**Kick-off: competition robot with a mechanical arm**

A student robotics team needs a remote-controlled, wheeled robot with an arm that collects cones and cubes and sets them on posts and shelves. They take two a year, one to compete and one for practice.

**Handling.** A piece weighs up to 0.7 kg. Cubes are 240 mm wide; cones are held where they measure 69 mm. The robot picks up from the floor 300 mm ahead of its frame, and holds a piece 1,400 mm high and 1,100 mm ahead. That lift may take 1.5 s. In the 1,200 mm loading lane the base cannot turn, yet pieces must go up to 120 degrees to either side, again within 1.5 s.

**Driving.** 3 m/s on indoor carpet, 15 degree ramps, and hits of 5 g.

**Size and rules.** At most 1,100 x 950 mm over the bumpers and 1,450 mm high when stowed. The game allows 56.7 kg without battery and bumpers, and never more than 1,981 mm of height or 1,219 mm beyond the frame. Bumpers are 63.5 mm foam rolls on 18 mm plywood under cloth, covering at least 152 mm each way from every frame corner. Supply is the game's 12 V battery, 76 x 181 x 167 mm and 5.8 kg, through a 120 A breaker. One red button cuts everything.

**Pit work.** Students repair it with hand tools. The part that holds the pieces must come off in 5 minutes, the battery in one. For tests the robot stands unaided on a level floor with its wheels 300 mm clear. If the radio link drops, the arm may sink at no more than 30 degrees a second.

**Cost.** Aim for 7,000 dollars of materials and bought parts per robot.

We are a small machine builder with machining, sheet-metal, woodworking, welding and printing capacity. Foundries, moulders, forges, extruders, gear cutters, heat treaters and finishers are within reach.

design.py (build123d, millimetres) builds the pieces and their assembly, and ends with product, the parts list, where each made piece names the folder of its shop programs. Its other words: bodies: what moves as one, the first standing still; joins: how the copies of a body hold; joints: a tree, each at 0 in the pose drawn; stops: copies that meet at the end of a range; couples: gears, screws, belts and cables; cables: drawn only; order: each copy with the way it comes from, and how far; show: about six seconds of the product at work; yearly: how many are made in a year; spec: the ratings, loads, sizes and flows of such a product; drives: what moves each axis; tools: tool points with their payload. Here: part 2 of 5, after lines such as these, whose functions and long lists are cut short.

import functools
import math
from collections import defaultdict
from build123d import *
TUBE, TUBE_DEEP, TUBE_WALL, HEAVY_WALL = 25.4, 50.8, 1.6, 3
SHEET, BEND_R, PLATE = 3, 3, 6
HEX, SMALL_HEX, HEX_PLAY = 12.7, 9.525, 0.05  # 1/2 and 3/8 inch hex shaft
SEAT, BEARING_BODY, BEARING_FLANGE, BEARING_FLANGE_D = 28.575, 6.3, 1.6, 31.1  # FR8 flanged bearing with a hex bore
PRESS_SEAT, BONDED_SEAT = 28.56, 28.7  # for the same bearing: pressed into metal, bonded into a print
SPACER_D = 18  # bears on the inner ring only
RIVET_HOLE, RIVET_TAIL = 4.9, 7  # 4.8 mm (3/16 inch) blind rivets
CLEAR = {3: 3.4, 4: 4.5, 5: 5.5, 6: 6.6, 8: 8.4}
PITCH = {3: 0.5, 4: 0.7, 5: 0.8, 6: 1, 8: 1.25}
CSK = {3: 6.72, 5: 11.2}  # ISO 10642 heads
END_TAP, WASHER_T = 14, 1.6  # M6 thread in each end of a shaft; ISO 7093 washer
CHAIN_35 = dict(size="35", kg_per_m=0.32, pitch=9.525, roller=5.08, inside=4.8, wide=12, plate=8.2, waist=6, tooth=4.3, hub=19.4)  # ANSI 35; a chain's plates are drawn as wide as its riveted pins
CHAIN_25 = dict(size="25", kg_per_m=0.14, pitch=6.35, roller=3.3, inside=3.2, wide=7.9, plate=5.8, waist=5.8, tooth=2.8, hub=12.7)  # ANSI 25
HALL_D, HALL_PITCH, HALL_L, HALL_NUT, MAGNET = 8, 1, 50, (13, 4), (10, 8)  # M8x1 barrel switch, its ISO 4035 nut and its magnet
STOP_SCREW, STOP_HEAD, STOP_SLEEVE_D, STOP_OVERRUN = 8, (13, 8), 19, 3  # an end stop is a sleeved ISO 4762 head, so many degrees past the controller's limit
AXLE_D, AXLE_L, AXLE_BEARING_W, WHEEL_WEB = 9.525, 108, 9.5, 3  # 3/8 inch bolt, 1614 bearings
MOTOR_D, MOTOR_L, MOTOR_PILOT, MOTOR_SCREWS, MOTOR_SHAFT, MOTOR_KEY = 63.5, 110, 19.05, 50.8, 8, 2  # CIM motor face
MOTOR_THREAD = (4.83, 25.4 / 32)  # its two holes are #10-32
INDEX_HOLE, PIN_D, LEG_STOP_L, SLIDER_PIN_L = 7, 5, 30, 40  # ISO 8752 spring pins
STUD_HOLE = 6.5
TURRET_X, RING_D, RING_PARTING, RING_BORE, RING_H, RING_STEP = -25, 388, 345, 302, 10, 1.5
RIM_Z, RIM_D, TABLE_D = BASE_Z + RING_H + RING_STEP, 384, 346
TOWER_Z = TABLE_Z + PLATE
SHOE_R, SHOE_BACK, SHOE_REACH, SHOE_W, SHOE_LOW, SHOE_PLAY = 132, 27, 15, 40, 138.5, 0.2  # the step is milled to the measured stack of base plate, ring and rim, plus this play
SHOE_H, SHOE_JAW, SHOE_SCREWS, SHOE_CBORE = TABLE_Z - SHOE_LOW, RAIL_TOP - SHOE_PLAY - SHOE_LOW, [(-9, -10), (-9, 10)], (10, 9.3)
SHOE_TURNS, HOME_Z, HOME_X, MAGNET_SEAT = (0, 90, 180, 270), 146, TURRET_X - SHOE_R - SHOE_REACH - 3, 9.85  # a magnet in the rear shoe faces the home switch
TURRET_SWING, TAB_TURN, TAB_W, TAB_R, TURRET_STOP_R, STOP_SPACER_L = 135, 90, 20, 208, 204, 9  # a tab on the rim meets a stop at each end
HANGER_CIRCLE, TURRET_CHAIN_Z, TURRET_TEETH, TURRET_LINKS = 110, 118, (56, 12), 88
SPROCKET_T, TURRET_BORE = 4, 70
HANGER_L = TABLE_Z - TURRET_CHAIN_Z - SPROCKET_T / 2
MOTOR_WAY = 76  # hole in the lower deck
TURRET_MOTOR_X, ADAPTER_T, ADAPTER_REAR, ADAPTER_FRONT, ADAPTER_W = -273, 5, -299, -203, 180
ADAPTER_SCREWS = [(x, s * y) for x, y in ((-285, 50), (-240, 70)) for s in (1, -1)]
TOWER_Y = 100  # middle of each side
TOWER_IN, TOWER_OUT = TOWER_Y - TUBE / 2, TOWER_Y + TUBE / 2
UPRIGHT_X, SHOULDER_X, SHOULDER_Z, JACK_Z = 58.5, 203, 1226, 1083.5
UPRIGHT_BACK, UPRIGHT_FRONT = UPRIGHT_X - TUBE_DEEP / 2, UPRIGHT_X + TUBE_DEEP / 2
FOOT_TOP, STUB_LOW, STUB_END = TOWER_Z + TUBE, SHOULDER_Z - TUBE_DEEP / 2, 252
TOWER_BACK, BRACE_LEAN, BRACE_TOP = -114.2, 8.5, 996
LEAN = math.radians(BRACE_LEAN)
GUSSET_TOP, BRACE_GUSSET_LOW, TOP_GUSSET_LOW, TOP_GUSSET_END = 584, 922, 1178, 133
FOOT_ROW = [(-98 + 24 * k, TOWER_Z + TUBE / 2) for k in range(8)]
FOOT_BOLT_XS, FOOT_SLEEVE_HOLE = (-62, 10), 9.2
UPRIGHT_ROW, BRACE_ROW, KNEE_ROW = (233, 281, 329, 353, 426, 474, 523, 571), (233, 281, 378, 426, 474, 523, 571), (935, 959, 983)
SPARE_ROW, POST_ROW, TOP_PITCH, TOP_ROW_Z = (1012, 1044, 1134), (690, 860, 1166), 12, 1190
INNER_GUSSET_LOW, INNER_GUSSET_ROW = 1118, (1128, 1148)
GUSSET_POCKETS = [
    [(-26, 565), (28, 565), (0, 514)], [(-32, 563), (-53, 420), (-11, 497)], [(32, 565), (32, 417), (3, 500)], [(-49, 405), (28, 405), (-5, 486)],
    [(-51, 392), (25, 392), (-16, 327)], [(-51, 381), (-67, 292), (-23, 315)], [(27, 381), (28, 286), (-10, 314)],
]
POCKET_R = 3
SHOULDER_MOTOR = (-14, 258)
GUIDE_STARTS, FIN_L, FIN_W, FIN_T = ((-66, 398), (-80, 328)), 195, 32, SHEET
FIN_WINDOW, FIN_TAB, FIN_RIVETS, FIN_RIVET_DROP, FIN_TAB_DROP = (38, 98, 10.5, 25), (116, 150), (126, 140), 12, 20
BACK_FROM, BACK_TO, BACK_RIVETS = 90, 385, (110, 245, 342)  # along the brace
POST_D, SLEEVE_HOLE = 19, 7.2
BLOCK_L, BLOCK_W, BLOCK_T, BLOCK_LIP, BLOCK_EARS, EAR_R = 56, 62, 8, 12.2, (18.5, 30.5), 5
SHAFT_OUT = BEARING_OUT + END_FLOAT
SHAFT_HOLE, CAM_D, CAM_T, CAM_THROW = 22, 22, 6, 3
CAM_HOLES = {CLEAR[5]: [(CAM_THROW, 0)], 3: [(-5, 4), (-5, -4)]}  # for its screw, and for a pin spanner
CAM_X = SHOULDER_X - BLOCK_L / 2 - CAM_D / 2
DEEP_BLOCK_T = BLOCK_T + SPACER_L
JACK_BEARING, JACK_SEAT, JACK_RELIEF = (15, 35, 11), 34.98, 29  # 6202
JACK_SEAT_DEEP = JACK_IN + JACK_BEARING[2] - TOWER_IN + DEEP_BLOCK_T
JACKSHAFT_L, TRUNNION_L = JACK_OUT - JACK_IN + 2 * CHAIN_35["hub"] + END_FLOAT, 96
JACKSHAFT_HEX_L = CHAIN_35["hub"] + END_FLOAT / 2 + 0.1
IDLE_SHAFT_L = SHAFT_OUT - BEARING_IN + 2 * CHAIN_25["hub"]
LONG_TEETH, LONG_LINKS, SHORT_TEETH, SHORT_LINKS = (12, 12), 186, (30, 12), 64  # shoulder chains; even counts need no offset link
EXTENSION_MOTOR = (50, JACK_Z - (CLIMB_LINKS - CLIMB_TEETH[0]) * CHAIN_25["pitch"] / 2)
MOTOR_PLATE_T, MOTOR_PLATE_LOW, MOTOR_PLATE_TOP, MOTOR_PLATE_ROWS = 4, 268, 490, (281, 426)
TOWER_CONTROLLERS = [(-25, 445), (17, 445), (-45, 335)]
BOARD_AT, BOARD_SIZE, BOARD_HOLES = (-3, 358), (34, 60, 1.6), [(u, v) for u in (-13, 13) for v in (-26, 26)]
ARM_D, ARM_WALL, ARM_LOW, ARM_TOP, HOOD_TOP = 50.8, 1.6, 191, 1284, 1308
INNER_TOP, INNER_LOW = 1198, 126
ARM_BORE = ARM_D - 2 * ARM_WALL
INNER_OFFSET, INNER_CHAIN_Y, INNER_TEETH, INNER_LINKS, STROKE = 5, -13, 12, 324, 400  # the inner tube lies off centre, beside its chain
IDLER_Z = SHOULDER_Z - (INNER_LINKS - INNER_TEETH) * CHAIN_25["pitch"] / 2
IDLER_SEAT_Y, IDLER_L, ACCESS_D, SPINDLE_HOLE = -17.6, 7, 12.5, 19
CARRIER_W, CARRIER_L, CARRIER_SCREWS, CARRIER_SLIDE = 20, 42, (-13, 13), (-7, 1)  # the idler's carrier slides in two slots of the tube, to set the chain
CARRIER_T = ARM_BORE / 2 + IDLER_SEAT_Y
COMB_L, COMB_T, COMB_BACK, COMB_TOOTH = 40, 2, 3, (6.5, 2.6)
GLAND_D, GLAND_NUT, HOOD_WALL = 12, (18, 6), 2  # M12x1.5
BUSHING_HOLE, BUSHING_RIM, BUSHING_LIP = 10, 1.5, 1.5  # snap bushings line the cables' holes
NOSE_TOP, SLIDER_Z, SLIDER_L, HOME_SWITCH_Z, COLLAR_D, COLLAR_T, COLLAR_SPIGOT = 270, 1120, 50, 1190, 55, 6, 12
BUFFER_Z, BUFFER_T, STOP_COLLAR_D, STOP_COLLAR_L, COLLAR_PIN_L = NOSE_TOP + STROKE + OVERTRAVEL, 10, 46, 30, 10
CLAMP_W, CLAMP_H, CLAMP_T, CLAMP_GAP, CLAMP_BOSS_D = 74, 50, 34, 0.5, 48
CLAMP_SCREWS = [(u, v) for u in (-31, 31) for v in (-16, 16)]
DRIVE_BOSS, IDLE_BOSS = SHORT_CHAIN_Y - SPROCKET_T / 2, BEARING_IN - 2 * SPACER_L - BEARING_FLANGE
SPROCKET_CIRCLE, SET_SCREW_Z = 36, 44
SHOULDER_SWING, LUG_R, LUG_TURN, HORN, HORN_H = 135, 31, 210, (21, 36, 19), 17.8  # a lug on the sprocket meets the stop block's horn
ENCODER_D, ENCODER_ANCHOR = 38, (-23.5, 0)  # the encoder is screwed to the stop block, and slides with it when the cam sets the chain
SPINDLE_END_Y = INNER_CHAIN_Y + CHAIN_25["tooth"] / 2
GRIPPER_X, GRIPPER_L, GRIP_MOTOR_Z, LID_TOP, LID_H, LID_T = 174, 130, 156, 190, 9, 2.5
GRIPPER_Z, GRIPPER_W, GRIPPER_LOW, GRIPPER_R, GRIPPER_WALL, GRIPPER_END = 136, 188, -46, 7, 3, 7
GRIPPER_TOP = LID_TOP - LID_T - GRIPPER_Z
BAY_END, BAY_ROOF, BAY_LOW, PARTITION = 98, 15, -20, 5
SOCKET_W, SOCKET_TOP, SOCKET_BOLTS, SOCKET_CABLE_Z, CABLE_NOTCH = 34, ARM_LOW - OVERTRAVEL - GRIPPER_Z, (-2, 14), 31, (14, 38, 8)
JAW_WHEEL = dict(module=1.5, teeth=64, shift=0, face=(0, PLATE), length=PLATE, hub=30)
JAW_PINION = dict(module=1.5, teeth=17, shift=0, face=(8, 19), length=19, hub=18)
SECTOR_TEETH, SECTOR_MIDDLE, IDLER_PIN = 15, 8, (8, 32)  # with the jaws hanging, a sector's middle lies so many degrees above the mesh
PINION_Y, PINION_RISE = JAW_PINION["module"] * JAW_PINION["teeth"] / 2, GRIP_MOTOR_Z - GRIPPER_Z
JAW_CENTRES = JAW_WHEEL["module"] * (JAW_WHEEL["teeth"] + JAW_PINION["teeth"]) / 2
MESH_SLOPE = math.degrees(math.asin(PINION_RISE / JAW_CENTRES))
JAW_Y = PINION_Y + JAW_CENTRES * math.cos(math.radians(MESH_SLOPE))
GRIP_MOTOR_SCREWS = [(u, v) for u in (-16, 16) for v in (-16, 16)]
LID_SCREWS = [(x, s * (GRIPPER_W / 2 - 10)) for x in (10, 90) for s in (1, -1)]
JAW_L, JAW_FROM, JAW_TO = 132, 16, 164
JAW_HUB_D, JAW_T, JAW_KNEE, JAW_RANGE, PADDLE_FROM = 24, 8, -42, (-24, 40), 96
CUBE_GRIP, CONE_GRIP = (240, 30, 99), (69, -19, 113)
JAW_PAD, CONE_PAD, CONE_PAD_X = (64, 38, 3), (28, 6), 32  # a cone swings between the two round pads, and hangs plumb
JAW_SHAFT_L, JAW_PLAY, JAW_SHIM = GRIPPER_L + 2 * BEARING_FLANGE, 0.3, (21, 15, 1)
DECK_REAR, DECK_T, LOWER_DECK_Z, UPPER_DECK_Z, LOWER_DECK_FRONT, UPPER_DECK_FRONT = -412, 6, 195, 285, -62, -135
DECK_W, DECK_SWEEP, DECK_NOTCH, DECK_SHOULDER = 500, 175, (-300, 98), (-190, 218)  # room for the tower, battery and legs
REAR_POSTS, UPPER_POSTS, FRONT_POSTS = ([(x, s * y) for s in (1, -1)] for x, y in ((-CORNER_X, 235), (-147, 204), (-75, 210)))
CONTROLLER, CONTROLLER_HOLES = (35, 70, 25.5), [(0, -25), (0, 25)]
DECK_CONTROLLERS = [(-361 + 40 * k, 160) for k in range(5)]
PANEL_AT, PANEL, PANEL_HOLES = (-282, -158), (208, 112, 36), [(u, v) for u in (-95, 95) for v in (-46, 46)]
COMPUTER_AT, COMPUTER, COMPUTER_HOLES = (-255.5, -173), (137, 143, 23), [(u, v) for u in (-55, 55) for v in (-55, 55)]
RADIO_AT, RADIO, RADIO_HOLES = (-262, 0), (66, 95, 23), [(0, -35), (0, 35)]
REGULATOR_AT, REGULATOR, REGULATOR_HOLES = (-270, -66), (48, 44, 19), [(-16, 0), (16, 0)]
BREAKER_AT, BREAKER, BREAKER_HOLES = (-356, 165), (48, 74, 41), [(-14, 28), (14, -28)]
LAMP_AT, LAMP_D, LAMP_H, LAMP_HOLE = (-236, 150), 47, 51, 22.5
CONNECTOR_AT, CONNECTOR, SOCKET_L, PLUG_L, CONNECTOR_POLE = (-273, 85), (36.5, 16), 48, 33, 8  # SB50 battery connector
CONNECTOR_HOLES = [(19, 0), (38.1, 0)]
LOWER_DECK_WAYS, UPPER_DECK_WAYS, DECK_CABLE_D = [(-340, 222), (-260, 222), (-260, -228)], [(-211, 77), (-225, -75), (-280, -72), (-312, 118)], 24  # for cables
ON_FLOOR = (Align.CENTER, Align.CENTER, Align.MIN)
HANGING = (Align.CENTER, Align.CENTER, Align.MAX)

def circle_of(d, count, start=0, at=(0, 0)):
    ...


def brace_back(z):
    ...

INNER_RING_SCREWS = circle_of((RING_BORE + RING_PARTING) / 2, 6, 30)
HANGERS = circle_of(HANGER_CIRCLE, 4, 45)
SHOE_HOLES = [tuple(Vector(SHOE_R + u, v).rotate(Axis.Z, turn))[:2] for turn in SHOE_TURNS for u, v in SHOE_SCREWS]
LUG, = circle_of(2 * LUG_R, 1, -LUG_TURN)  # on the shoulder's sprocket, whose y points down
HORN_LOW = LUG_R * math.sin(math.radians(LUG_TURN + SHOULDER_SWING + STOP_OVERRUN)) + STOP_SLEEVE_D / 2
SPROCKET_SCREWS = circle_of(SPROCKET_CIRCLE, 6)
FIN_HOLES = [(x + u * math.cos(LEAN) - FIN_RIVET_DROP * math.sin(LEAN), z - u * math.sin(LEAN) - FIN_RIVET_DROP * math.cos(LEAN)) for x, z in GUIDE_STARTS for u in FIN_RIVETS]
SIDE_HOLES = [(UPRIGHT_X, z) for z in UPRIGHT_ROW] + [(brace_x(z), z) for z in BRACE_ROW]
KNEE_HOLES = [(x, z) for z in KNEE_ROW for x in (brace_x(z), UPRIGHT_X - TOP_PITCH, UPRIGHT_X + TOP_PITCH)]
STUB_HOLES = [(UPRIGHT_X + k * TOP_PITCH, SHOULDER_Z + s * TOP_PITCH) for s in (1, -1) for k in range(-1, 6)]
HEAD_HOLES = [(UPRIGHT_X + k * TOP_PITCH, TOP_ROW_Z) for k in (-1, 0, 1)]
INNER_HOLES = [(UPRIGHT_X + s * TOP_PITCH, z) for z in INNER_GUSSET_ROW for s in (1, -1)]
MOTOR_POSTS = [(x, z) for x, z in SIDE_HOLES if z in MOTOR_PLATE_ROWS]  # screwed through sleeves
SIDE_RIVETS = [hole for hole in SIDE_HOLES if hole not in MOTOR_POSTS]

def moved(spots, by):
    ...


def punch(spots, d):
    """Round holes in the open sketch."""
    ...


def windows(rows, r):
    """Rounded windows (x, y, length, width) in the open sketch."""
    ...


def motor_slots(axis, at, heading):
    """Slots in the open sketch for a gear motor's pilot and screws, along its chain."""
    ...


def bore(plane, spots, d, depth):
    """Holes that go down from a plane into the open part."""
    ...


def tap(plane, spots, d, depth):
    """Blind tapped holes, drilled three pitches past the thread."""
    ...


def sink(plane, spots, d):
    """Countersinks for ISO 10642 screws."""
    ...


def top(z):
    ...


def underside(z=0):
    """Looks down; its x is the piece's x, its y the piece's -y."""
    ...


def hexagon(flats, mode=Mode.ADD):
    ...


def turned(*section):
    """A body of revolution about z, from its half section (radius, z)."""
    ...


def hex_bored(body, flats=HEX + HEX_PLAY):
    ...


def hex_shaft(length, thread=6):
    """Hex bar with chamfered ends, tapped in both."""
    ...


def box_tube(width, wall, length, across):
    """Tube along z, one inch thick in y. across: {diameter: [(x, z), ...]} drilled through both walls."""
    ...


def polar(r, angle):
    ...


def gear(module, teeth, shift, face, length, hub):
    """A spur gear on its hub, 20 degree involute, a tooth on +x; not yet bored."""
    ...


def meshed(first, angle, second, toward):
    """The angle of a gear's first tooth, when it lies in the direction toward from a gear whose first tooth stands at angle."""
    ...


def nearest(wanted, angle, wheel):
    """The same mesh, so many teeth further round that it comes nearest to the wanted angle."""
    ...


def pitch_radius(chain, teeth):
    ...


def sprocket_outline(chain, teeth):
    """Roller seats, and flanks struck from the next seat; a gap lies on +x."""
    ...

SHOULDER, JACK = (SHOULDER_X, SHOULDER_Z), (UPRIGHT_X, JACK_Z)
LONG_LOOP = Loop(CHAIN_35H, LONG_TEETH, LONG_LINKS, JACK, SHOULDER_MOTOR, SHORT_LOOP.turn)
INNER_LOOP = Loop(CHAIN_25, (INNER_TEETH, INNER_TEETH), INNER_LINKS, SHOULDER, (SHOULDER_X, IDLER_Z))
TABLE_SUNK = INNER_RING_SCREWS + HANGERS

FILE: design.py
def make_motor_adapter():
    with BuildPart() as adapter:
        with BuildSketch() as outline:
            with Locations(((ADAPTER_REAR + ADAPTER_FRONT) / 2, 0)):
                Rectangle(ADAPTER_FRONT - ADAPTER_REAR, ADAPTER_W)
            punch([(TURRET_X, 0)], RING_D + 4)
            fillet(outline.vertices().filter_by(lambda v: v.X < TURRET_MOTOR_X), 6)
            motor_slots("Turntable", (TURRET_MOTOR_X, 0), 0)
            punch(ADAPTER_SCREWS, CLEAR[5])
        extrude(amount=ADAPTER_T)
        sink(top(ADAPTER_T), ADAPTER_SCREWS, 5)
    return adapter.part


def make_turntable_rim():
    with BuildPart() as rim:
        with BuildSketch():
            Circle(RIM_D / 2)
            RectangleRounded(TAB_R, TAB_W, 2, rotation=TAB_TURN, align=(Align.MIN, Align.CENTER))
            punch([(0, 0)], RING_BORE)
            punch(INNER_RING_SCREWS, CLEAR[5])
        extrude(amount=PLATE)
    return rim.part


def make_top_plate():
    with BuildPart() as table:
        with BuildSketch():
            Circle(TABLE_D / 2)
            punch([(0, 0)], TURRET_BORE)
            windows([(s * 78, 0, 48, 110) for s in (1, -1)], 15)
            punch(SHOE_HOLES, 5)
            punch(TABLE_SUNK, CLEAR[5])
            punch([(x - TURRET_X, s * TOWER_Y) for x in FOOT_BOLT_XS for s in (1, -1)], CLEAR[6])
        extrude(amount=PLATE)
        sink(top(PLATE), TABLE_SUNK, 5)
    return table.part


def make_shoe():
    """Hangs from the top plate; its jaw reaches outward, along x, under the base plate."""
    with BuildPart() as shoe:
        with BuildSketch():
            with Locations((-SHOE_BACK, 0)):
                RectangleRounded(SHOE_BACK + SHOE_REACH, SHOE_W, 3, align=(Align.MIN, Align.CENTER))
            punch(SHOE_SCREWS, CLEAR[5])
        extrude(amount=SHOE_H)
        with Locations((0, 0, SHOE_JAW)):
            Box(SHOE_REACH, SHOE_W, SHOE_H, align=(Align.MIN, Align.CENTER, Align.MIN), mode=Mode.SUBTRACT)
        bore(underside(), SHOE_SCREWS, *SHOE_CBORE)
        bore(Plane.YZ.offset(SHOE_REACH), [(0, HOME_Z - SHOE_LOW)], MAGNET_SEAT, MAGNET[1])
    return shoe.part


def make_cable_liner():
    """Trapped between top plate and sprocket, it keeps the twisting cables off both bores"""
    spigot, body, inside, low, high = (TURRET_BORE - 0.4) / 2, TURRET_BORE / 2 + 2, TURRET_BORE / 2 - 3.5, -SPROCKET_T, HANGER_L + PLATE
    with BuildPart() as liner:
        add(turned((inside, low), (spigot, low), (spigot, 0), (body, 0), (body, HANGER_L - 0.3), (spigot, HANGER_L - 0.3), (spigot, high), (inside, high)))
        fillet(liner.edges().filter_by(GeomType.CIRCLE).filter_by(lambda edge: edge.radius < inside + 1), 2)
    return liner.part


def plate_sprocket(teeth, holes):
    with BuildPart() as sprocket:
        with BuildSketch():
            add(sprocket_outline(CHAIN_35, teeth))
            for d, spots in holes.items():
                punch(spots, d)
        extrude(amount=SPROCKET_T)
    return sprocket.part


def make_turntable_sprocket():
    return plate_sprocket(TURRET_TEETH[0], {TURRET_BORE: [(0, 0)], CLEAR[5]: HANGERS})


def make_shoulder_sprocket():
    return plate_sprocket(SHORT_TEETH[0], {14.8: [(0, 0)], CLEAR[5]: SPROCKET_SCREWS, CLEAR[STOP_SCREW]: [LUG]})  # centred on the corners of the hex trunnion


# ---- Tower: tubes lie along z; plates are drawn in the tower's side view ----

FOOT_L, UPRIGHT_L, STUB_L = UPRIGHT_FRONT - TOWER_BACK, STUB_LOW - FOOT_TOP, STUB_END - UPRIGHT_BACK
BRACE_L = (BRACE_TOP - FOOT_TOP) / math.cos(LEAN)


def make_foot_tube():
    with BuildPart() as tube:
        add(box_tube(TUBE, HEAVY_WALL, FOOT_L, {RIVET_HOLE: [(0, x - TOWER_BACK) for x, z in FOOT_ROW]}))
        bore(Plane.YZ.offset(TUBE), [(0, x - TOWER_BACK) for x in FOOT_BOLT_XS], FOOT_SLEEVE_HOLE, 2 * TUBE)
    return tube.part


def make_upright():
    own = lambda spots: moved([(x, z) for x, z in spots if x > UPRIGHT_BACK], (-UPRIGHT_X, -FOOT_TOP))
    middle = lambda row: own([(UPRIGHT_X, z) for z in row])
    rivets = own(SIDE_RIVETS + FIN_HOLES + KNEE_HOLES + HEAD_HOLES) + middle(SPARE_ROW)
    with BuildPart() as tube:
        add(box_tube(TUBE_DEEP, TUBE_WALL, UPRIGHT_L, {RIVET_HOLE: rivets, SLEEVE_HOLE: middle(POST_ROW + MOTOR_PLATE_ROWS), SHAFT_HOLE: middle([JACK_Z])}))
        bore(Plane.XZ.offset(TUBE), own(INNER_HOLES), RIVET_HOLE, TUBE)  # in the inner wall only
    return tube.part


def make_brace():
    cut, along = TUBE * math.tan(LEAN), lambda row: [(0, TUBE + (z - FOOT_TOP) / math.cos(LEAN)) for z in row]
    with BuildPart() as brace:
        with Locations((0, 0, -TUBE)):
            add(box_tube(TUBE, TUBE_WALL, BRACE_L + 2 * TUBE, {RIVET_HOLE: along(z for z in BRACE_ROW + KNEE_ROW if z not in MOTOR_PLATE_ROWS), SLEEVE_HOLE: along(MOTOR_PLATE_ROWS)}))
        with BuildSketch(Plane.XZ):  # both ends are mitred to lie level
            Polygon((-TUBE, -cut), (TUBE, cut), (TUBE, BRACE_L + cut), (-TUBE, BRACE_L - cut), align=None)
        extrude(amount=TUBE, both=True, mode=Mode.INTERSECT)
        bore(Plane.YZ, [(0, s) for s in BACK_RIVETS], RIVET_HOLE, TUBE)
    return brace.part


def make_pivot_stub():
    own = lambda spots: [(SHOULDER_Z - z, x - UPRIGHT_BACK) for x, z in spots]
    return box_tube(TUBE_DEEP, TUBE_WALL, STUB_L, {RIVET_HOLE: own(STUB_HOLES), SLEEVE_HOLE: own([(CAM_X, SHOULDER_Z)]), SHAFT_HOLE: own([SHOULDER])})


def make_base_gusset():
    with BuildSketch() as pockets:
        for corners in GUSSET_POCKETS:
            with BuildLine():
                FilletPolyline(*corners, radius=POCKET_R, close=True)
            make_face()
    with BuildPart() as gusset:
        with BuildSketch() as outline:
            Polygon((TOWER_BACK, TOWER_Z), (UPRIGHT_FRONT, TOWER_Z), (UPRIGHT_FRONT, GUSSET_TOP), (brace_back(GUSSET_TOP), GUSSET_TOP), align=None)
            fillet(outline.vertices(), 1.5)
            add(pockets.sketch, mode=Mode.SUBTRACT)
            punch(FOOT_ROW + SIDE_HOLES + FIN_HOLES, RIVET_HOLE)
            motor_slots("Shoulder", SHOULDER_MOTOR, LONG_LOOP.heading)
        extrude(amount=SHEET)
    return gusset.part


def make_brace_gusset():
    with BuildPart() as gusset:
        with BuildSketch() as outline:
            Polygon((brace_back(BRACE_GUSSET_LOW), BRACE_GUSSET_LOW), (UPRIGHT_FRONT, BRACE_GUSSET_LOW), (UPRIGHT_FRONT, BRACE_TOP), (brace_back(BRACE_TOP), BRACE_TOP), align=None)
            fillet(outline.vertices(), 1.5)
            punch(KNEE_HOLES, RIVET_HOLE)
        extrude(amount=SHEET)
    return gusset.part


def head_gusset(heel, holes):
    """Ties the stub to the upright; heel: the outline's corners along the upright."""
    high = STUB_LOW + TUBE_DEEP
    with BuildPart() as gusset:
        with BuildSketch() as outline:
            Polygon(*heel, (TOP_GUSSET_END, STUB_LOW), (TOP_GUSSET_END, high), (UPRIGHT_BACK, high), align=None)
            fillet(outline.vertices(), 1.5)
            punch(STUB_HOLES + HEAD_HOLES, RIVET_HOLE)
            for d, spots in holes.items():
                punch(spots, d)
        extrude(amount=SHEET)
    return gusset.part


def make_top_gusset():
    return head_gusset([(UPRIGHT_BACK, TOP_GUSSET_LOW), (UPRIGHT_FRONT, TOP_GUSSET_LOW)], {})


def make_inner_gusset():
    """Its long heel takes the short chain's pull: at the shoulder's peak no rivet bears over 1,000 N, of 2,900 in steel"""
    heel = [(UPRIGHT_BACK, INNER_GUSSET_LOW), (UPRIGHT_FRONT, INNER_GUSSET_LOW), (UPRIGHT_FRONT, TOP_GUSSET_LOW)]
    return head_gusset(heel, {RIVET_HOLE: INNER_HOLES, POST_D + 1: [(UPRIGHT_X, POST_ROW[-1])]})


def make_back_plate():
    """Ties the braces together; x runs along them. Its four windows leave a cross of webs."""
    middle, reach, side, web = (BACK_FROM + BACK_TO) / 2, (BACK_TO - BACK_FROM) / 2 - 20, TOWER_IN - 4, 14
    with BuildSketch() as pockets:
        for s in (1, -1):
            for corners in (((s * reach, side - web), (s * reach, web - side), (s * 1.5 * web, 0)), ((1.5 * web - reach, s * side), (reach - 1.5 * web, s * side), (0, s * web))):
                with BuildLine():
                    FilletPolyline(*moved(corners, (middle, 0)), radius=2 * POCKET_R, close=True)
                make_face()
    with BuildPart() as plate:
        with BuildSketch():
            with Locations((middle, 0)):
                RectangleRounded(BACK_TO - BACK_FROM, 2 * TOWER_OUT, 4)
            add(pockets.sketch, mode=Mode.SUBTRACT)
            punch([(x, s * TOWER_Y) for x in BACK_RIVETS for s in (1, -1)], RIVET_HOLE)
        extrude(amount=SHEET)
    return plate.part


def make_chain_guide():
    """A strip with a window round the long chain; its tab is folded down against the gusset, at y = 0."""
    bend = 2 * FIN_T
    u0, u1, v0, v1 = FIN_WINDOW
    with BuildPart() as fin:
        with BuildSketch():
            with Locations((FIN_L / 2, (bend + FIN_W) / 2)):
                RectangleRounded(FIN_L, FIN_W - bend, 3)
            windows([((u0 + u1) / 2, (v0 + v1) / 2, u1 - u0, v1 - v0)], 3)
        extrude(amount=FIN_T)
        with BuildSketch(Plane.YZ.offset(FIN_TAB[0])):
            with Locations((bend, -FIN_T)):
                Circle(bend)
                Circle(FIN_T, mode=Mode.SUBTRACT)
                Rectangle(bend, bend, align=(Align.MAX, Align.MIN), mode=Mode.INTERSECT)
            with Locations((0, -FIN_T)):
                Rectangle(FIN_T, FIN_TAB_DROP - FIN_T, align=(Align.MIN, Align.MAX))
        extrude(amount=FIN_TAB[1] - FIN_TAB[0])
        bore(Plane.XZ, [(u, -FIN_RIVET_DROP) for u in FIN_RIVETS], RIVET_HOLE, FIN_T)
    return fin.part


def make_motor_plate():
    with BuildPart() as plate:
        with BuildSketch() as outline:
            Polygon((brace_back(MOTOR_PLATE_LOW) + 4, MOTOR_PLATE_LOW), (UPRIGHT_FRONT, MOTOR_PLATE_LOW), (UPRIGHT_FRONT, MOTOR_PLATE_TOP), (brace_back(MOTOR_PLATE_TOP) + 4, MOTOR_PLATE_TOP), align=None)
            fillet(outline.vertices(), 6)
            motor_slots("Extension", EXTENSION_MOTOR, 90)
            punch(MOTOR_POSTS + [spot for at in TOWER_CONTROLLERS for spot in moved(CONTROLLER_HOLES, at)], CLEAR[4])
            punch(moved(BOARD_HOLES, BOARD_AT), 3)
        extrude(amount=MOTOR_PLATE_T)
    return plate.part


BLOCK_TAP, BLOCK_CHANNEL = 12, TUBE_DEEP + 0.2
BLOCKS = {  # thickness, bore; lightening holes: diameter, pitch; lightening slots: width, pitch
    "Bearing block": (BLOCK_T, PRESS_SEAT, (6, 43), (6.5, 41)),
    "Stop block": (BLOCK_T, PRESS_SEAT, None, None),
    "Jack block": (BLOCK_T, JACK_SEAT, (5, 46), (5.6, 45)),
    "Deep bearing block": (DEEP_BLOCK_T, JACK_RELIEF, None, None),
}


def block_ears(side):
    return [(u * BLOCK_EARS[0], side * BLOCK_EARS[1]) for u in (1, -1)]


def block_half(name):
    """Half of a clamp-on block: its outer face on z = 0, its lips up. One pair of ears is drilled, the other tapped."""
    thickness, seat, holes, slots = BLOCKS[name]
    with BuildPart() as block:
        with BuildSketch():
            RectangleRounded(BLOCK_L, BLOCK_W, 4)
            with Locations(*block_ears(1), *block_ears(-1)):
                Circle(EAR_R)
            if name == "Stop block":
                add(horn_outline())
            offset(amount=4.5)  # out and in again rounds the ears' roots
            offset(amount=-4.5)
            punch([(0, 0)], seat)
            if holes:
                punch(circle_of(holes[1], 2), holes[0])
                with Locations(*circle_of(slots[1], 2, 90)):
                    SlotOverall(18, slots[0], mode=Mode.SUBTRACT)
            punch(block_ears(1), CLEAR[4])
            punch(block_ears(-1), 4 - PITCH[4])
        extrude(amount=thickness + BLOCK_LIP)
        with Locations((0, 0, thickness)):
            Box(2 * BLOCK_L, BLOCK_CHANNEL, BLOCK_LIP, align=ON_FLOOR, mode=Mode.SUBTRACT)
        bore(top(thickness + BLOCK_LIP), block_ears(-1), 4, BLOCK_TAP)
    return block.part


def horn_outline():
    near, far, high = HORN
    with BuildSketch(mode=Mode.PRIVATE) as outline:
        with Locations((near, -HORN_LOW)):
            RectangleRounded(far - near, high - HORN_LOW, 3, align=(Align.MIN, Align.MAX))
    return outline.sketch


def make_bearing_block():
    return block_half("Bearing block")


def make_stop_block():
    """The shoulder's inner bearing block: its horn ends the arm's swing, and it holds the encoder"""
    with BuildPart() as block:
        add(block_half("Stop block"))
        extrude(horn_outline(), amount=-HORN_H)
        bore(top(BLOCK_T), [ENCODER_ANCHOR], 4, BLOCK_T)
    return block.part


def make_jack_block():
    """Its bearing is pressed in until it meets the upright."""
    return block_half("Jack block")


def make_deep_bearing_block():
    """Brings the jackshaft's inner bearing up to the short chain's sprocket"""
    with BuildPart() as block:
        add(block_half("Deep bearing block"))
        bore(underside(), [(0, 0)], JACK_SEAT, JACK_SEAT_DEEP)
    return block.part


def make_tension_cam():
    with BuildPart() as cam:
        Cylinder(CAM_D / 2, CAM_T, align=ON_FLOOR)
        for d, spots in CAM_HOLES.items():
            bore(top(CAM_T), spots, d, CAM_T)
    return cam.part


def make_jackshaft():
    """Round in its bearings, with a hex for a sprocket at each end."""
    with BuildPart() as shaft:
        Cylinder(JACK_BEARING[0] / 2, JACKSHAFT_L, align=ON_FLOOR)
        chamfer(shaft.edges().filter_by(GeomType.CIRCLE), 1.3)
        for face in (top(JACKSHAFT_L), underside()):
            with BuildSketch(face):
                Circle(JACK_BEARING[0])
                hexagon(HEX, Mode.SUBTRACT)
            extrude(amount=-JACKSHAFT_HEX_L, mode=Mode.SUBTRACT)
            tap(face, [(0, 0)], 6, END_TAP)
    return shaft.part


def make_trunnion():
    return hex_shaft(TRUNNION_L)


def make_extension_jackshaft():
    return hex_shaft(IDLE_SHAFT_L)


def make_spindle():
    return hex_shaft(SHAFT_OUT + SPINDLE_END_Y)


def make_sensor_board():
    with BuildPart() as board:
        with BuildSketch():
            Rectangle(*BOARD_SIZE[:2])
            punch(BOARD_HOLES, 3.2)
        extrude(amount=BOARD_SIZE[2])
    return board.part


# ---- Arm: each piece has z along the arm and starts at its lower end ----

COLLAR_SCREW_Z = ARM_TOP - COLLAR_SPIGOT / 2
COLLAR_WAY, HOOD_Z = TUBE + 0.3, ARM_TOP - COLLAR_SPIGOT
SLIDER_PIN_Y, SLIDER_PIN_Z = INNER_OFFSET - 7, SLIDER_Z + SLIDER_L / 2  # beside the gripper's cable
STRAND_X = pitch_radius(CHAIN_25, INNER_TEETH)
STOP_COLLAR_Z = BUFFER_Z + BUFFER_T
COLLAR_PIN_Z = STOP_COLLAR_Z + STOP_COLLAR_L / 2
CARRIER_SLOTS = [IDLER_Z + z + sum(CARRIER_SLIDE) / 2 for z in CARRIER_SCREWS]


def make_arm_tube():
    with BuildPart() as tube:
        with BuildSketch():
            Circle(ARM_D / 2)
            Circle(ARM_BORE / 2, mode=Mode.SUBTRACT)
        extrude(amount=ARM_TOP - ARM_LOW)
        bore(Plane.XZ.offset(ARM_D), [(0, SHOULDER_Z - ARM_LOW)], SPINDLE_HOLE, 2 * ARM_D)
        bore(Plane.XZ.offset(ARM_D), [(0, COLLAR_SCREW_Z - ARM_LOW)], 3.2, ARM_D)
        bore(Plane.XZ, [(0, IDLER_Z - ARM_LOW)], ACCESS_D, ARM_D)  # for reaching the idler
        with BuildSketch(Plane.XZ):
            with Locations(*[(0, z - ARM_LOW) for z in CARRIER_SLOTS]):
                SlotCenterToCenter(CARRIER_SLIDE[1] - CARRIER_SLIDE[0], CLEAR[5], rotation=90)
        extrude(amount=ARM_D, mode=Mode.SUBTRACT)
    return tube.part


def make_inner_tube():
    with BuildPart() as tube:
        add(box_tube(TUBE, TUBE_WALL, INNER_TOP - INNER_LOW, {}))
        bore(Plane.YZ.offset(TUBE), [(0, GRIPPER_Z + z - INNER_LOW) for z in SOCKET_BOLTS], CLEAR[5], 2 * TUBE)
        bore(Plane.YZ.offset(TUBE), [(SLIDER_PIN_Y - INNER_OFFSET, SLIDER_PIN_Z - INNER_LOW), (0, COLLAR_PIN_Z - INNER_LOW)], PIN_D, 2 * TUBE)
        bore(Plane.YZ.offset(TUBE), [(0, GRIPPER_Z + SOCKET_CABLE_Z - INNER_LOW)], BUSHING_HOLE, TUBE)
    return tube.part


def make_cable_bush():
    """Closes the inner tube's top; the gripper's cable slides through it."""
    spigot, depth = TUBE - 2 * TUBE_WALL - 0.3, 10
    with BuildPart() as bush:
        Box(TUBE, TUBE, 3, align=ON_FLOOR)
        Box(spigot, spigot, depth, align=HANGING)
        bore(top(3), [(0, 0)], 7, depth + 3)
        fillet(bush.edges().filter_by(GeomType.CIRCLE), 3)
    return bush.part


def plug(length, play, square):
    """A plug for the arm's bore, with a square way through it."""
    with BuildPart() as body:
        Cylinder((ARM_BORE - play) / 2, length, align=ON_FLOOR)
        with Locations((0, INNER_OFFSET)):
            Box(square, square, length, align=ON_FLOOR, mode=Mode.SUBTRACT)
        chamfer(body.edges().filter_by(Axis.Z, reverse=True), 0.3)
    return body.part


def make_nose_guide():
    idler, square = IDLER_Z - ARM_LOW, TUBE + 0.5
    with BuildPart() as guide:
        add(plug(NOSE_TOP - ARM_LOW, 0.4, square))
        with Locations((0, INNER_OFFSET - square / 2 + 1, idler - CARRIER_L / 2 + CARRIER_SLIDE[0] - 1)):  # room for the idler, its carrier and its chain
            Box(ARM_D, ARM_D, NOSE_TOP, align=(Align.CENTER, Align.MAX, Align.MIN), mode=Mode.SUBTRACT)
        bore(Plane.XZ, [(0, idler)], ACCESS_D, ARM_D)
    return guide.part


def horseshoe(length):
    """Round three sides of the inner tube, open toward the chain."""
    with BuildPart() as body:
        with BuildSketch():
            Circle(STOP_COLLAR_D / 2)
            with Locations((0, INNER_OFFSET)):
                Rectangle(TUBE + 0.2, TUBE + 0.2, mode=Mode.SUBTRACT)
            with Locations((0, INNER_OFFSET - TUBE / 2 + 1)):
                Rectangle(ARM_D, ARM_D, align=(Align.CENTER, Align.MAX), mode=Mode.SUBTRACT)
        extrude(amount=length)
    return body.part


def make_stop_collar():
    """Glued and pinned to the inner tube; its buffer lands on the nose guide."""
    with BuildPart() as collar:
        add(horseshoe(STOP_COLLAR_L))
        bore(Plane.YZ.offset(ARM_D), [(INNER_OFFSET, STOP_COLLAR_L / 2)], PIN_D + 0.1, 2 * ARM_D)
    return collar.part


def make_stroke_buffer():
    return horseshoe(BUFFER_T)


def make_slider():
    """Rides on the inner tube. One strand of the chain passes freely; the comb hooks into the other."""
    half = CHAIN_25["wide"] / 2
    with BuildPart() as slider:
        add(plug(SLIDER_L, 0.5, TUBE + 0.3))
        for s, play, side_play in ((1, 1.2, 0.3), (-1, 0.3, 0.05)):
            with Locations((s * (STRAND_X - CHAIN_25["plate"] / 2 - play + ARM_D / 2), INNER_CHAIN_Y - ARM_D / 2 + half + side_play)):
                Box(ARM_D, ARM_D, SLIDER_L, align=ON_FLOOR, mode=Mode.SUBTRACT)
        with Locations((COMB_BACK, INNER_CHAIN_Y, SLIDER_L / 2)):
            Box(ARM_D, COMB_T + 0.3, COMB_L + 0.3, align=(Align.MAX, Align.CENTER, Align.CENTER), mode=Mode.SUBTRACT)
        bore(Plane.YZ.offset(ARM_D), [(SLIDER_PIN_Y, SLIDER_PIN_Z - SLIDER_Z)], PIN_D + 0.1, 2 * ARM_D)
    return slider.part


def make_chain_comb():
    """Lies in the slider's pocket, with y along the arm; its teeth stand between the rollers."""
    rollers = sorted(y for y in (SHOULDER_Z - p.X - SLIDER_PIN_Z for p in INNER_LOOP.pins if p.Y < 0) if abs(y) < COMB_L / 2)
    root = CHAIN_25["plate"] / 2 + 0.3 - STRAND_X
    with BuildPart() as comb:
        with BuildSketch():
            with Locations((root, 0)):
                Rectangle(COMB_BACK - root, COMB_L, align=(Align.MIN, Align.CENTER))
            with Locations(*[(root, (a + b) / 2) for a, b in zip(rollers, rollers[1:])]):
                SlotOverall(2 * COMB_TOOTH[0], COMB_TOOTH[1])
        extrude(amount=COMB_T)
    return comb.part

def make_top_collar():
    with BuildPart() as collar:
        add(plug(COLLAR_SPIGOT + 1, 0.8, COLLAR_WAY))
        with BuildSketch(top(COLLAR_SPIGOT)):
            Circle(COLLAR_D / 2)
            with Locations((0, INNER_OFFSET)):
                Rectangle(COLLAR_WAY, COLLAR_WAY, mode=Mode.SUBTRACT)
        extrude(amount=COLLAR_T)
        bore(Plane.XZ.offset(ARM_D / 2), [(0, COLLAR_SPIGOT / 2)], 2.3, 12)
    return collar.part


def make_cable_hood():
    """The square stub on the arm's top. The gland hangs in its floor, and the cable leaves by its open far side."""
    with BuildPart() as hood:
        Box(TUBE, TUBE, HOOD_TOP - HOOD_Z, align=ON_FLOOR)
        with Locations((0, TUBE / 2 - HOOD_WALL, HOOD_WALL)):  # its walls keep the gland's nut from turning
            Box(GLAND_NUT[0] + 0.4, TUBE, HOOD_TOP - HOOD_Z - 2 * HOOD_WALL, align=(Align.CENTER, Align.MAX, Align.MIN), mode=Mode.SUBTRACT)
        bore(top(HOOD_WALL), [(0, 0)], GLAND_D + 0.4, HOOD_WALL)
    return hood.part


STUD_SHANK, STUD_JOURNAL, STUD_HEAD, STUD_SEAT = (7.04, 5.5), (7.95, IDLER_L + 0.3), (11, 1.5), 7  # diameters and lengths; the shank is pressed into its seat


def make_idler_stud():
    """Its shoulder lies on z = 0, its shank points down."""
    (shank, low), (journal, high), (head, t) = ((d / 2, length) for d, length in (STUD_SHANK, STUD_JOURNAL, STUD_HEAD))
    return turned((0, -low), (shank - 0.5, -low), (shank, 0.5 - low), (shank, 0), (journal, 0), (journal, high), (head, high), (head, high + t), (0, high + t))


def make_idler_carrier():
    """Its flat face lies on z = 0, with y along the arm; its round back lies in the arm's bore."""
    with BuildPart() as carrier:
        Box(CARRIER_W, CARRIER_L, CARRIER_T, align=HANGING)
        with Locations(Pos(0, 0, -IDLER_SEAT_Y) * Rot(90, 0, 0)):
            Cylinder(ARM_BORE / 2, CARRIER_L, mode=Mode.INTERSECT)
        bore(top(0), [(0, 0)], STUD_SEAT, CARRIER_T)
        bore(top(0), [(0, y) for y in CARRIER_SCREWS], 5, CARRIER_T)
    return carrier.part


def clamp_half(boss):
    """z runs outward along the shoulder's axis from the arm's middle, y along the arm."""
    with BuildPart() as half:
        with BuildSketch(top(CLAMP_GAP)):
            RectangleRounded(CLAMP_W, CLAMP_H, 3)
        extrude(amount=CLAMP_T - CLAMP_GAP)
        with Locations((0, 0, CLAMP_T)):
            Cylinder(CLAMP_BOSS_D / 2, boss - CLAMP_T, align=ON_FLOOR)
        bore(Plane.XZ.offset(CLAMP_H), [(0, 0)], ARM_D, 2 * CLAMP_H)
    return half.part


CLAMP_TAP, SPROCKET_TAP = 18, 14


def make_drive_clamp():
    with BuildPart() as clamp:
        add(hex_bored(clamp_half(DRIVE_BOSS)))
        tap(underside(CLAMP_GAP), CLAMP_SCREWS, 5, CLAMP_TAP)
        tap(top(DRIVE_BOSS), SPROCKET_SCREWS, 5, SPROCKET_TAP)
        bore(Plane.XZ.offset(CLAMP_BOSS_D / 2), [(0, SET_SCREW_Z)], 5, CLAMP_BOSS_D / 2)
    return clamp.part


def make_idle_clamp():
    with BuildPart() as clamp:
        add(clamp_half(IDLE_BOSS))
        bore(top(IDLE_BOSS), [(0, 0)], SEAT, IDLE_BOSS)
        bore(top(CLAMP_T), CLAMP_SCREWS, CLEAR[5], CLAMP_T)
    return clamp.part


# ---- Gripper ----

SOCKET_X = SHOULDER_X - GRIPPER_X
JAW_AXES = [(s * JAW_Y, 0) for s in (1, -1)]
GRIP_MOTOR, GRIP_IDLER = (-PINION_Y, PINION_RISE), (PINION_Y, PINION_RISE)
NUT_SEAT_X, NUT_TRAP = SOCKET_X + SOCKET_W / 2, 4
IDLER_PIN_HOLE = IDLER_PIN[0] + 0.1
# How each gear is turned, from the right sector through both pinions to the left one
RIGHT_SECTOR_TURN = MESH_SLOPE + SECTOR_MIDDLE
PINION_TURN = meshed(JAW_WHEEL, RIGHT_SECTOR_TURN, JAW_PINION, MESH_SLOPE)
IDLER_TURN = nearest(90, meshed(JAW_PINION, PINION_TURN, JAW_PINION, 0), JAW_PINION)  # its set screw looks up
SECTOR_TURNS = {-1: RIGHT_SECTOR_TURN, 1: nearest(180 - RIGHT_SECTOR_TURN + 1, meshed(JAW_PINION, IDLER_TURN, JAW_WHEEL, -MESH_SLOPE), JAW_WHEEL)}


def make_gripper_housing():
    floor, chamber, inside = BAY_ROOF + GRIPPER_WALL, BAY_END + PARTITION, GRIPPER_W - 2 * GRIPPER_WALL
    socket_low, socket_end = INNER_LOW - GRIPPER_Z, NUT_SEAT_X + NUT_TRAP
    rear, front = Plane((0, 0, 0), x_dir=(0, -1, 0), z_dir=(-1, 0, 0)), Plane.YZ.offset(GRIPPER_L)
    with BuildPart() as housing:
        with BuildSketch(top(GRIPPER_LOW)):
            with Locations((GRIPPER_L / 2, 0)):
                RectangleRounded(GRIPPER_L, GRIPPER_W, GRIPPER_R)
        extrude(amount=GRIPPER_TOP - GRIPPER_LOW)
        with BuildSketch(top(floor)):  # room under the lid, round the lid's bosses
            with Locations(((GRIPPER_WALL + BAY_END) / 2, 0)):
                RectangleRounded(BAY_END - GRIPPER_WALL, inside, 4)
            windows([(x, y, 18, 18) for x, y in LID_SCREWS], 4)
        extrude(amount=GRIPPER_TOP, mode=Mode.SUBTRACT)
        with BuildSketch(top(GRIPPER_LOW + GRIPPER_WALL)):  # gear chamber
            with Locations(((chamber + GRIPPER_L - GRIPPER_END) / 2, 0)):
                RectangleRounded(GRIPPER_L - GRIPPER_END - chamber, inside, 3)
        extrude(amount=GRIPPER_TOP - GRIPPER_LOW, mode=Mode.SUBTRACT)
        for x, z in ((GRIPPER_END, BAY_ROOF), (0, BAY_LOW)):  # open bay for the jaws
            with Locations((x, 0, z)):
                Box(BAY_END - x, GRIPPER_W, GRIPPER_L, align=(Align.MIN, Align.CENTER, Align.MAX), mode=Mode.SUBTRACT)
        with Locations((0, INNER_OFFSET, socket_low - GRIPPER_WALL)):  # socket; drawn right in, the arm tube stands on it
            Box(socket_end, SOCKET_W, SOCKET_TOP - socket_low + GRIPPER_WALL, align=(Align.MIN, Align.CENTER, Align.MIN))
        with Locations((SOCKET_X, INNER_OFFSET, socket_low)):
            Box(TUBE + 0.3, TUBE + 0.3, GRIPPER_L, align=ON_FLOOR, mode=Mode.SUBTRACT)
        # The cable and its bushing drop into open slots, so that the gripper goes on and off with its plugs in place
        with Locations((SOCKET_X, INNER_OFFSET, SOCKET_CABLE_Z - BUSHING_HOLE / 2 - BUSHING_RIM - 0.5)):
            Box(socket_end, BUSHING_HOLE + 2 * BUSHING_RIM + 1, GRIPPER_TOP, align=(Align.MIN, Align.CENTER, Align.MIN), mode=Mode.SUBTRACT)
        with Locations((BAY_END, *CABLE_NOTCH[:2])):
            Box(GRIPPER_L, CABLE_NOTCH[2], GRIPPER_TOP, align=(Align.MIN, Align.CENTER, Align.MIN), mode=Mode.SUBTRACT)
        bolts = [(-INNER_OFFSET, z) for z in SOCKET_BOLTS]
        bore(rear, bolts, CLEAR[5], socket_end)
        sink(rear, bolts, 5)
        with BuildSketch(Plane.YZ.offset(NUT_SEAT_X)):  # traps for the bolts' nuts
            with Locations(*[(INNER_OFFSET, z) for z in SOCKET_BOLTS]):
                hexagon(8.3)
        extrude(amount=NUT_TRAP, mode=Mode.SUBTRACT)
        with Locations((socket_end, INNER_OFFSET, BAY_ROOF)):  # window for the upper nut, and for the reamer of the idler's bore
            Box(BAY_END - socket_end, SOCKET_W - 6, GRIPPER_WALL, align=(Align.MIN, Align.CENTER, Align.MIN), mode=Mode.SUBTRACT)
        bore(rear, JAW_AXES, BONDED_SEAT, GRIPPER_END)
        bore(front, JAW_AXES, BONDED_SEAT, GRIPPER_END)
        bore(front, JAW_AXES, SPACER_D + 1, GRIPPER_L - BAY_END)
        bore(front, [GRIP_MOTOR], 30.2, GRIPPER_END)
        bore(front, [GRIP_IDLER], IDLER_PIN_HOLE, GRIPPER_L - BAY_END)
        bore(front, moved(GRIP_MOTOR_SCREWS, GRIP_MOTOR), 4, 6)
        bore(top(GRIPPER_TOP), LID_SCREWS, 4, 8)
    return housing.part


def make_gripper_lid():
    with BuildPart() as lid:
        with BuildSketch(top(LID_T - LID_H)):
            with Locations((GRIPPER_L / 2, 0)):
                RectangleRounded(GRIPPER_L + 5, GRIPPER_W + 5, GRIPPER_R + 2.5)
        extrude(amount=LID_H)
        chamfer(lid.edges().group_by(Axis.Z)[-1], 0.8)
        with BuildSketch():
            with Locations((GRIPPER_L / 2, 0)):
                RectangleRounded(GRIPPER_L + 0.6, GRIPPER_W + 0.6, GRIPPER_R + 0.3)
        extrude(amount=-LID_H, mode=Mode.SUBTRACT)
        bore(top(LID_T), [(SOCKET_X, 0)], ARM_D + 1.7, LID_T)
        bore(top(LID_T), LID_SCREWS, CLEAR[3], LID_T)
        sink(top(LID_T), LID_SCREWS, 3)
    return lid.part


def on_grip(grip, out=0, down=0):
    """(y, z) on the left jaw as drawn, of a point so far outward and downward from the middle of a pad's face."""
    width, turn, drop = grip
    return tuple(Vector(width / 2 - JAW_Y + out, -drop - down).rotate(Axis.Z, -turn))[:2]


def on_back(grip, out, z):
    """The point at that height in a plane behind a pad's face."""
    y0, z0 = on_grip(grip, out)
    return y0 + (z - z0) * math.tan(math.radians(grip[1])), z


def jaw(side):
    """Its shaft runs along x through the origin. The blade hooks out round the cube's edge and back; its tip lies behind the cone's pad, and in front a paddle carries the cube's."""
    hub_from, hub_to, mirrored = GRIPPER_END + JAW_PLAY, BAY_END - JAW_PLAY, lambda corners: [(side * y, z) for y, z in corners]
    cube, cone = (lambda z, out=0: on_back(CUBE_GRIP, JAW_PAD[2] + out, z)), (lambda z, out=0: on_back(CONE_GRIP, CONE_PAD[1] + out, z))
    slopes = math.tan(math.radians(CUBE_GRIP[1])) - math.tan(math.radians(CONE_GRIP[1]))
    crease, back_crease = ((cone(0, out)[0] - cube(0, out)[0]) / slopes for out in (0, JAW_T))
    with BuildPart() as blade:
        with BuildSketch(Plane.YZ) as profile:
            with BuildLine():
                Polyline(*mirrored([(-6, -3), cube(JAW_KNEE), cube(crease), cone(-JAW_L), cone(-JAW_L, JAW_T), cube(back_crease, JAW_T), cube(JAW_KNEE + 3, JAW_T + 1), (7, 3)]), close=True)
            make_face()
            fillet(profile.vertices().filter_by(lambda v: abs(v.Y - JAW_KNEE) < 4), 12)
            Circle(JAW_HUB_D / 2)
            RegularPolygon((HEX + 0.2) / 2, 6, major_radius=False, rotation=SECTOR_TURNS[side], mode=Mode.SUBTRACT)
        extrude(amount=JAW_TO)
        with BuildSketch(Plane.YZ.offset(PADDLE_FROM)):
            tip = on_grip(CUBE_GRIP, JAW_PAD[2], JAW_PAD[1] / 2 + 1)
            with BuildLine():
                Polyline(*mirrored([cube(crease), tip, (tip[0] + JAW_T, -JAW_L), cone(-JAW_L, 1)]), close=True)
            make_face()
        extrude(amount=JAW_TO - PADDLE_FROM)
        with BuildSketch(Plane.XZ):
            Polygon((hub_from, JAW_HUB_D), (hub_from, -40), (JAW_FROM, -60), (JAW_FROM, -JAW_L), (JAW_TO, -JAW_L), (JAW_TO, -88), (hub_to, -62), (hub_to, JAW_HUB_D), align=None)
            windows([((hub_from + hub_to) / 2 + u, -26, 24, 20) for u in (-17, 17)], 6)
        extrude(amount=GRIPPER_W / 2, both=True, mode=Mode.INTERSECT)
    return blade.part


def make_left_jaw():
    return jaw(1)


def make_right_jaw():
    return jaw(-1)


def make_jaw_pad():
    with BuildPart() as pad:
        with BuildSketch():
            RectangleRounded(*JAW_PAD[:2], 4)
        extrude(amount=JAW_PAD[2])
    return pad.part


def make_cone_pad():
    with BuildPart() as pad:
        Cylinder(CONE_PAD[0] / 2, CONE_PAD[1], align=ON_FLOOR)
    return pad.part


def make_jaw_shaft():
    return hex_shaft(JAW_SHAFT_L)


def sector_blank(r):
    """A fan about +x on its hub; its sides run through the middles of two gaps."""
    half = math.pi * SECTOR_TEETH / JAW_WHEEL["teeth"]
    with BuildSketch(mode=Mode.PRIVATE) as blank:
        with BuildLine():
            Polyline(polar(r, half), (0, 0), polar(r, -half))
            ThreePointArc(polar(r, -half), (r, 0), polar(r, half))
        make_face()
        Circle(JAW_WHEEL["hub"] / 2)
    return blank.sketch


def make_jaw_wheel():
    with BuildPart() as wheel:
        add(gear(**JAW_WHEEL))
        extrude(sector_blank(JAW_CENTRES), amount=JAW_WHEEL["length"], mode=Mode.INTERSECT)
    return hex_bored(wheel.part)


PINION_SCREW_Z = 4


def make_jaw_pinion():
    with BuildPart() as pinion:
        add(gear(**JAW_PINION))
        bore(top(JAW_PINION["length"]), [(0, 0)], MOTOR_SHAFT, JAW_PINION["length"])
        bore(Plane.YZ.offset(JAW_PINION["hub"] / 2), [(0, PINION_SCREW_Z)], 4, JAW_PINION["hub"] / 2)
    return pinion.part


# ---- Shelf ----

def deck(front, screws, posts, openings):
    with BuildPart() as plate:
        with BuildSketch() as outline:
            half = [(DECK_NOTCH[0], DECK_NOTCH[1]), (DECK_REAR, DECK_NOTCH[1]), (DECK_REAR, DECK_W / 2), (DECK_SHOULDER[0], DECK_W / 2), DECK_SHOULDER, (front, DECK_SHOULDER[1])]
            Polygon(*[(x, -y) for x, y in half], *half[::-1], align=None)
            punch([(TURRET_X, 0)], 2 * DECK_SWEEP)
            fillet(outline.vertices().filter_by(lambda v: v.Y), 5)
            for d, spots in openings.items():
                punch(spots, d)
            punch(screws, CLEAR[4])
            punch(posts, CLEAR[5])
        extrude(amount=DECK_T)
    return plate.part


LOWER_DECK_SCREWS = moved(PANEL_HOLES, PANEL_AT) + moved(REGULATOR_HOLES, REGULATOR_AT) + [spot for at in DECK_CONTROLLERS for spot in moved(CONTROLLER_HOLES, at)]
UPPER_DECK_SCREWS = moved(COMPUTER_HOLES, COMPUTER_AT) + moved(RADIO_HOLES, RADIO_AT) + moved(BREAKER_HOLES, BREAKER_AT)


def make_lower_deck():
    return deck(LOWER_DECK_FRONT, LOWER_DECK_SCREWS, REAR_POSTS + UPPER_POSTS + FRONT_POSTS, {MOTOR_WAY: [(TURRET_MOTOR_X, 0)], DECK_CABLE_D: LOWER_DECK_WAYS})


def make_upper_deck():
    return deck(UPPER_DECK_FRONT, UPPER_DECK_SCREWS, REAR_POSTS + UPPER_POSTS, {LAMP_HOLE: [LAMP_AT], CLEAR[3]: moved(CONNECTOR_HOLES, CONNECTOR_AT), DECK_CABLE_D: UPPER_DECK_WAYS})


# ---- Bought parts ----

SCREWS = {  # standard, thread, length
    "Button screw M3": ("ISO7380", 3, 10), "Motor flange screw": ("ISO7380", 3, 8), "Encoder screw": ("ISO7380", 3, 16), "Lid screw": ("ISO10642", 3, 8),
    "Button screw M4": ("ISO7380", 4, 12), "Block screw": ("ISO7380", 4, 30), "Deep block screw": ("ISO7380", 4, 40), "Connector screw": ("ISO7380", 3, 30), "Motor post screw": ("ISO7380", 4, 35),
    "Short button screw M5": ("ISO7380", 5, 12), "Button screw M5": ("ISO7380", 5, 16), "Tower post screw": ("ISO7380", 5, 40), "Long button screw M5": ("ISO7380", 5, 45),
    "Adapter screw": ("ISO10642", 5, 12), "Pulley screw": ("ISO4762", 5, 35), "Clamp screw": ("ISO4762", 5, 50), "Gearbox bolt": ("ISO4762", 5, 55),
    "Countersunk screw M5": ("ISO10642", 5, 16), "Turntable screw": ("ISO10642", 5, 20), "Cross tube bolt": ("ISO10642", 5, 40), "Socket bolt": ("ISO10642", 5, 55),
    "Shaft end screw": ("ISO7380", 6, 12), "Foot bolt": ("ISO7380", 6, 45),
    "Set screw M4": ("ISO4026", 4, 5), "Trunnion set screw": ("ISO4026", 5, 16),
    "Encoder anchor screw": ("ISO7380", 4, 20), "Carrier screw": ("ISO7380", 5, 8), "Shoe screw": ("ISO4762", 5, 35), "Lug screw": ("ISO4762", 8, 20), "Turntable stop screw": ("ISO4762", 8, 30),
}
KEY = {3: 2.5, 4: 3, 5: 4, 6: 5, 8: 6}


def make_screw(name):
    standard, d, length = SCREWS[name]
    r, key = d / 2, KEY[d] * (1 if standard == "ISO4762" else 0.75 if standard != "ISO4026" else 0.62)
    shank = [(0, -length), (r - 0.12 * d, -length), (r, 0.12 * d - length)]
    if standard == "ISO4762":
        head, crown = 0.75 * d + 0.5, d
        section = [(r, 0), (head, 0), (head, 0.9 * d), (head - 0.1 * d, d)]
    elif standard == "ISO7380":
        head, crown = min(0.95 * d, 5.25), 0.55 * d
        section = [(r, 0), (head, 0), (head, 0.08 * d), (0.9 * head, 0.22 * d), (0.68 * head, 0.42 * d), (0.45 * head, crown)]
    else:
        crown = 0
        section = [(r, r - CSK[d] / 2), (CSK[d] / 2, 0)] if standard == "ISO10642" else [(r, 0)]
    with BuildPart() as screw:
        add(turned(*shank, *section, (0, crown)))
        with BuildSketch(top(crown)):
            hexagon(key)
        extrude(amount=-0.4 * d, mode=Mode.SUBTRACT)
    return screw.part


MOTOR_BOLT_L = 12


def make_motor_bolt():
    """ISO 4017 M5: a spanner reaches it from the side, behind the sprocket and its chain."""
    with BuildPart() as bolt:
        with BuildSketch():
            hexagon(8)
        extrude(amount=3.5)
        add(turned((0, -MOTOR_BOLT_L), (1.9, -MOTOR_BOLT_L), (2.5, 0.6 - MOTOR_BOLT_L), (2.5, 0), (0, 0)))
    return bolt.part


def make_dowel(d, length):
    with BuildPart() as pin:
        Cylinder(d / 2, length, align=ON_FLOOR)
        chamfer(pin.edges().filter_by(GeomType.CIRCLE), d / 10)
    return pin.part


def make_push_clip():
    """A dished spring ring, whose six teeth bite the shaft."""
    r = MOTOR_SHAFT / 2 - 0.05
    with BuildPart() as clip:
        add(turned((7.5, 0), (7.5, 0.3), (6, 0.3), (r, 1.3), (r, 1), (6, 0)))
        with PolarLocations(r, 6):
            Box(3, 0.8, 4, mode=Mode.SUBTRACT)
    return clip.part


def make_hall_switch():
    """Its face lies on z = 0, its lead leaves the other end."""
    r = HALL_D / 2
    return turned((0, 0), (r - 0.6, 0), (r, 0.6), (r, HALL_L - 4), (r - 1, HALL_L - 4), (r - 1, HALL_L), (0, HALL_L))


def make_lock_nut(d, flats, height, collar):
    with BuildPart() as nut:
        with BuildSketch():
            hexagon(flats)
        extrude(amount=height)
        with Locations((0, 0, height)):
            Cone(0.47 * flats, 0.4 * flats, collar, align=ON_FLOOR)
        bore(top(height + collar), [(0, 0)], d, height + collar)
    return nut.part


def make_axle_bolt():
    with BuildPart() as bolt:
        with BuildSketch():
            hexagon(14.3)
        extrude(amount=6)
        add(turned((0, -AXLE_L), (AXLE_D / 2 - 1, -AXLE_L), (AXLE_D / 2, 1 - AXLE_L), (AXLE_D / 2, 0), (0, 0)))
    return bolt.part


def make_bumper_stud():
    return turned((0, -30), (2.4, -30), (3, -29.4), (3, -5), (STUD_HOLE / 2, -4.5), (STUD_HOLE / 2, 0), (8, 0), (8, 0.8), (5, 2.6), (0, 3.3))


def make_collar_screw():
    return turned((0, -9.5), (0.3, -9.5), (1.45, -7.2), (1.45, 0), (2.75, 0), (2.75, 1.4), (1.8, 2.4), (0, 2.4))


def make_rivet(grip):
    """As set: dome head on z = 0, swollen end behind the stack."""
    return turned((0, -grip - 5.5), (2.2, -grip - 5.5), (2.6, -grip - 4.8), (RIVET_TAIL / 2, -grip - 1.9), (3.1, -grip - 0.5), (2.4, -grip), (2.4, 0), (5, 0), (5, 0.7), (3.2, 1.65), (1.5, 2), (1.5, 0.6), (0, 0.6))


def make_spring_pin(length):
    """As driven into its hole."""
    r = PIN_D / 2
    with BuildPart() as pin:
        add(turned((r - 1, 0), (r - 0.5, 0), (r, 1), (r, length - 1), (r - 0.5, length), (r - 1, length)))
        Box(0.6, PIN_D, length, align=(Align.CENTER, Align.MAX, Align.MIN), mode=Mode.SUBTRACT)
    return pin.part


def make_drive_motor_screw():
    r, length = MOTOR_THREAD[0] / 2, 15.9
    with BuildPart() as screw:
        add(turned((0, -length), (r - 0.6, -length), (r, 0.6 - length), (r, 0), (3.95, 0), (3.95, 4.3), (3.45, 4.8), (0, 4.8)))
        with BuildSketch(top(4.8)):
            hexagon(4)
        extrude(amount=-2.3, mode=Mode.SUBTRACT)
    return screw.part


def make_encoder_magnet():
    """An M6 screw with a magnet in its head."""
    with BuildPart() as screw:
        with BuildSketch():
            hexagon(10)
        extrude(amount=4)
        add(turned((0, -12), (2.3, -12), (3, -11.3), (3, 0), (0, 0)))
    return screw.part


def make_snap_bushing(hole, wall):
    """Its flange lies on z = 0. Four slits let its barb through the hole."""
    r, inside, end = hole / 2 - 0.05, hole / 2 - 1.2, -wall - 3
    with BuildPart() as bushing:
        add(turned((inside, end), (r - 0.3, end), (r + 0.55, -wall - 0.6), (r + 0.55, -wall - 0.1), (r, -wall - 0.1), (r, 0), (hole / 2 + BUSHING_RIM, 0), (hole / 2 + BUSHING_RIM, BUSHING_LIP),
                   (inside + 0.8, BUSHING_LIP), (inside, BUSHING_LIP - 0.8)))
        for size in ((2 * hole, 1), (1, 2 * hole)):
            Box(*size, -end, align=HANGING, mode=Mode.SUBTRACT)
    return bushing.part


def make_cable_gland():
    with BuildPart() as gland:
        with BuildSketch():
            hexagon(15)
        extrude(amount=3.5)
        add(turned((0, -8), (GLAND_D / 2, -8), (GLAND_D / 2, 5.5), (8.35, 5.5), (8.35, 16), (7.9, 17.5), (6, 22), (0, 22)))
        bore(top(22), [(0, 0)], 5.5, 30)
    return gland.part


def make_thin_nut(d, flats, height):
    with BuildPart() as nut:
        with BuildSketch():
            hexagon(flats)
            punch([(0, 0)], d)
        extrude(amount=height)
    return nut.part


def make_washer(outside, inside, thickness):
    return turned((inside / 2, 0), (outside / 2, 0), (outside / 2, thickness), (inside / 2, thickness))
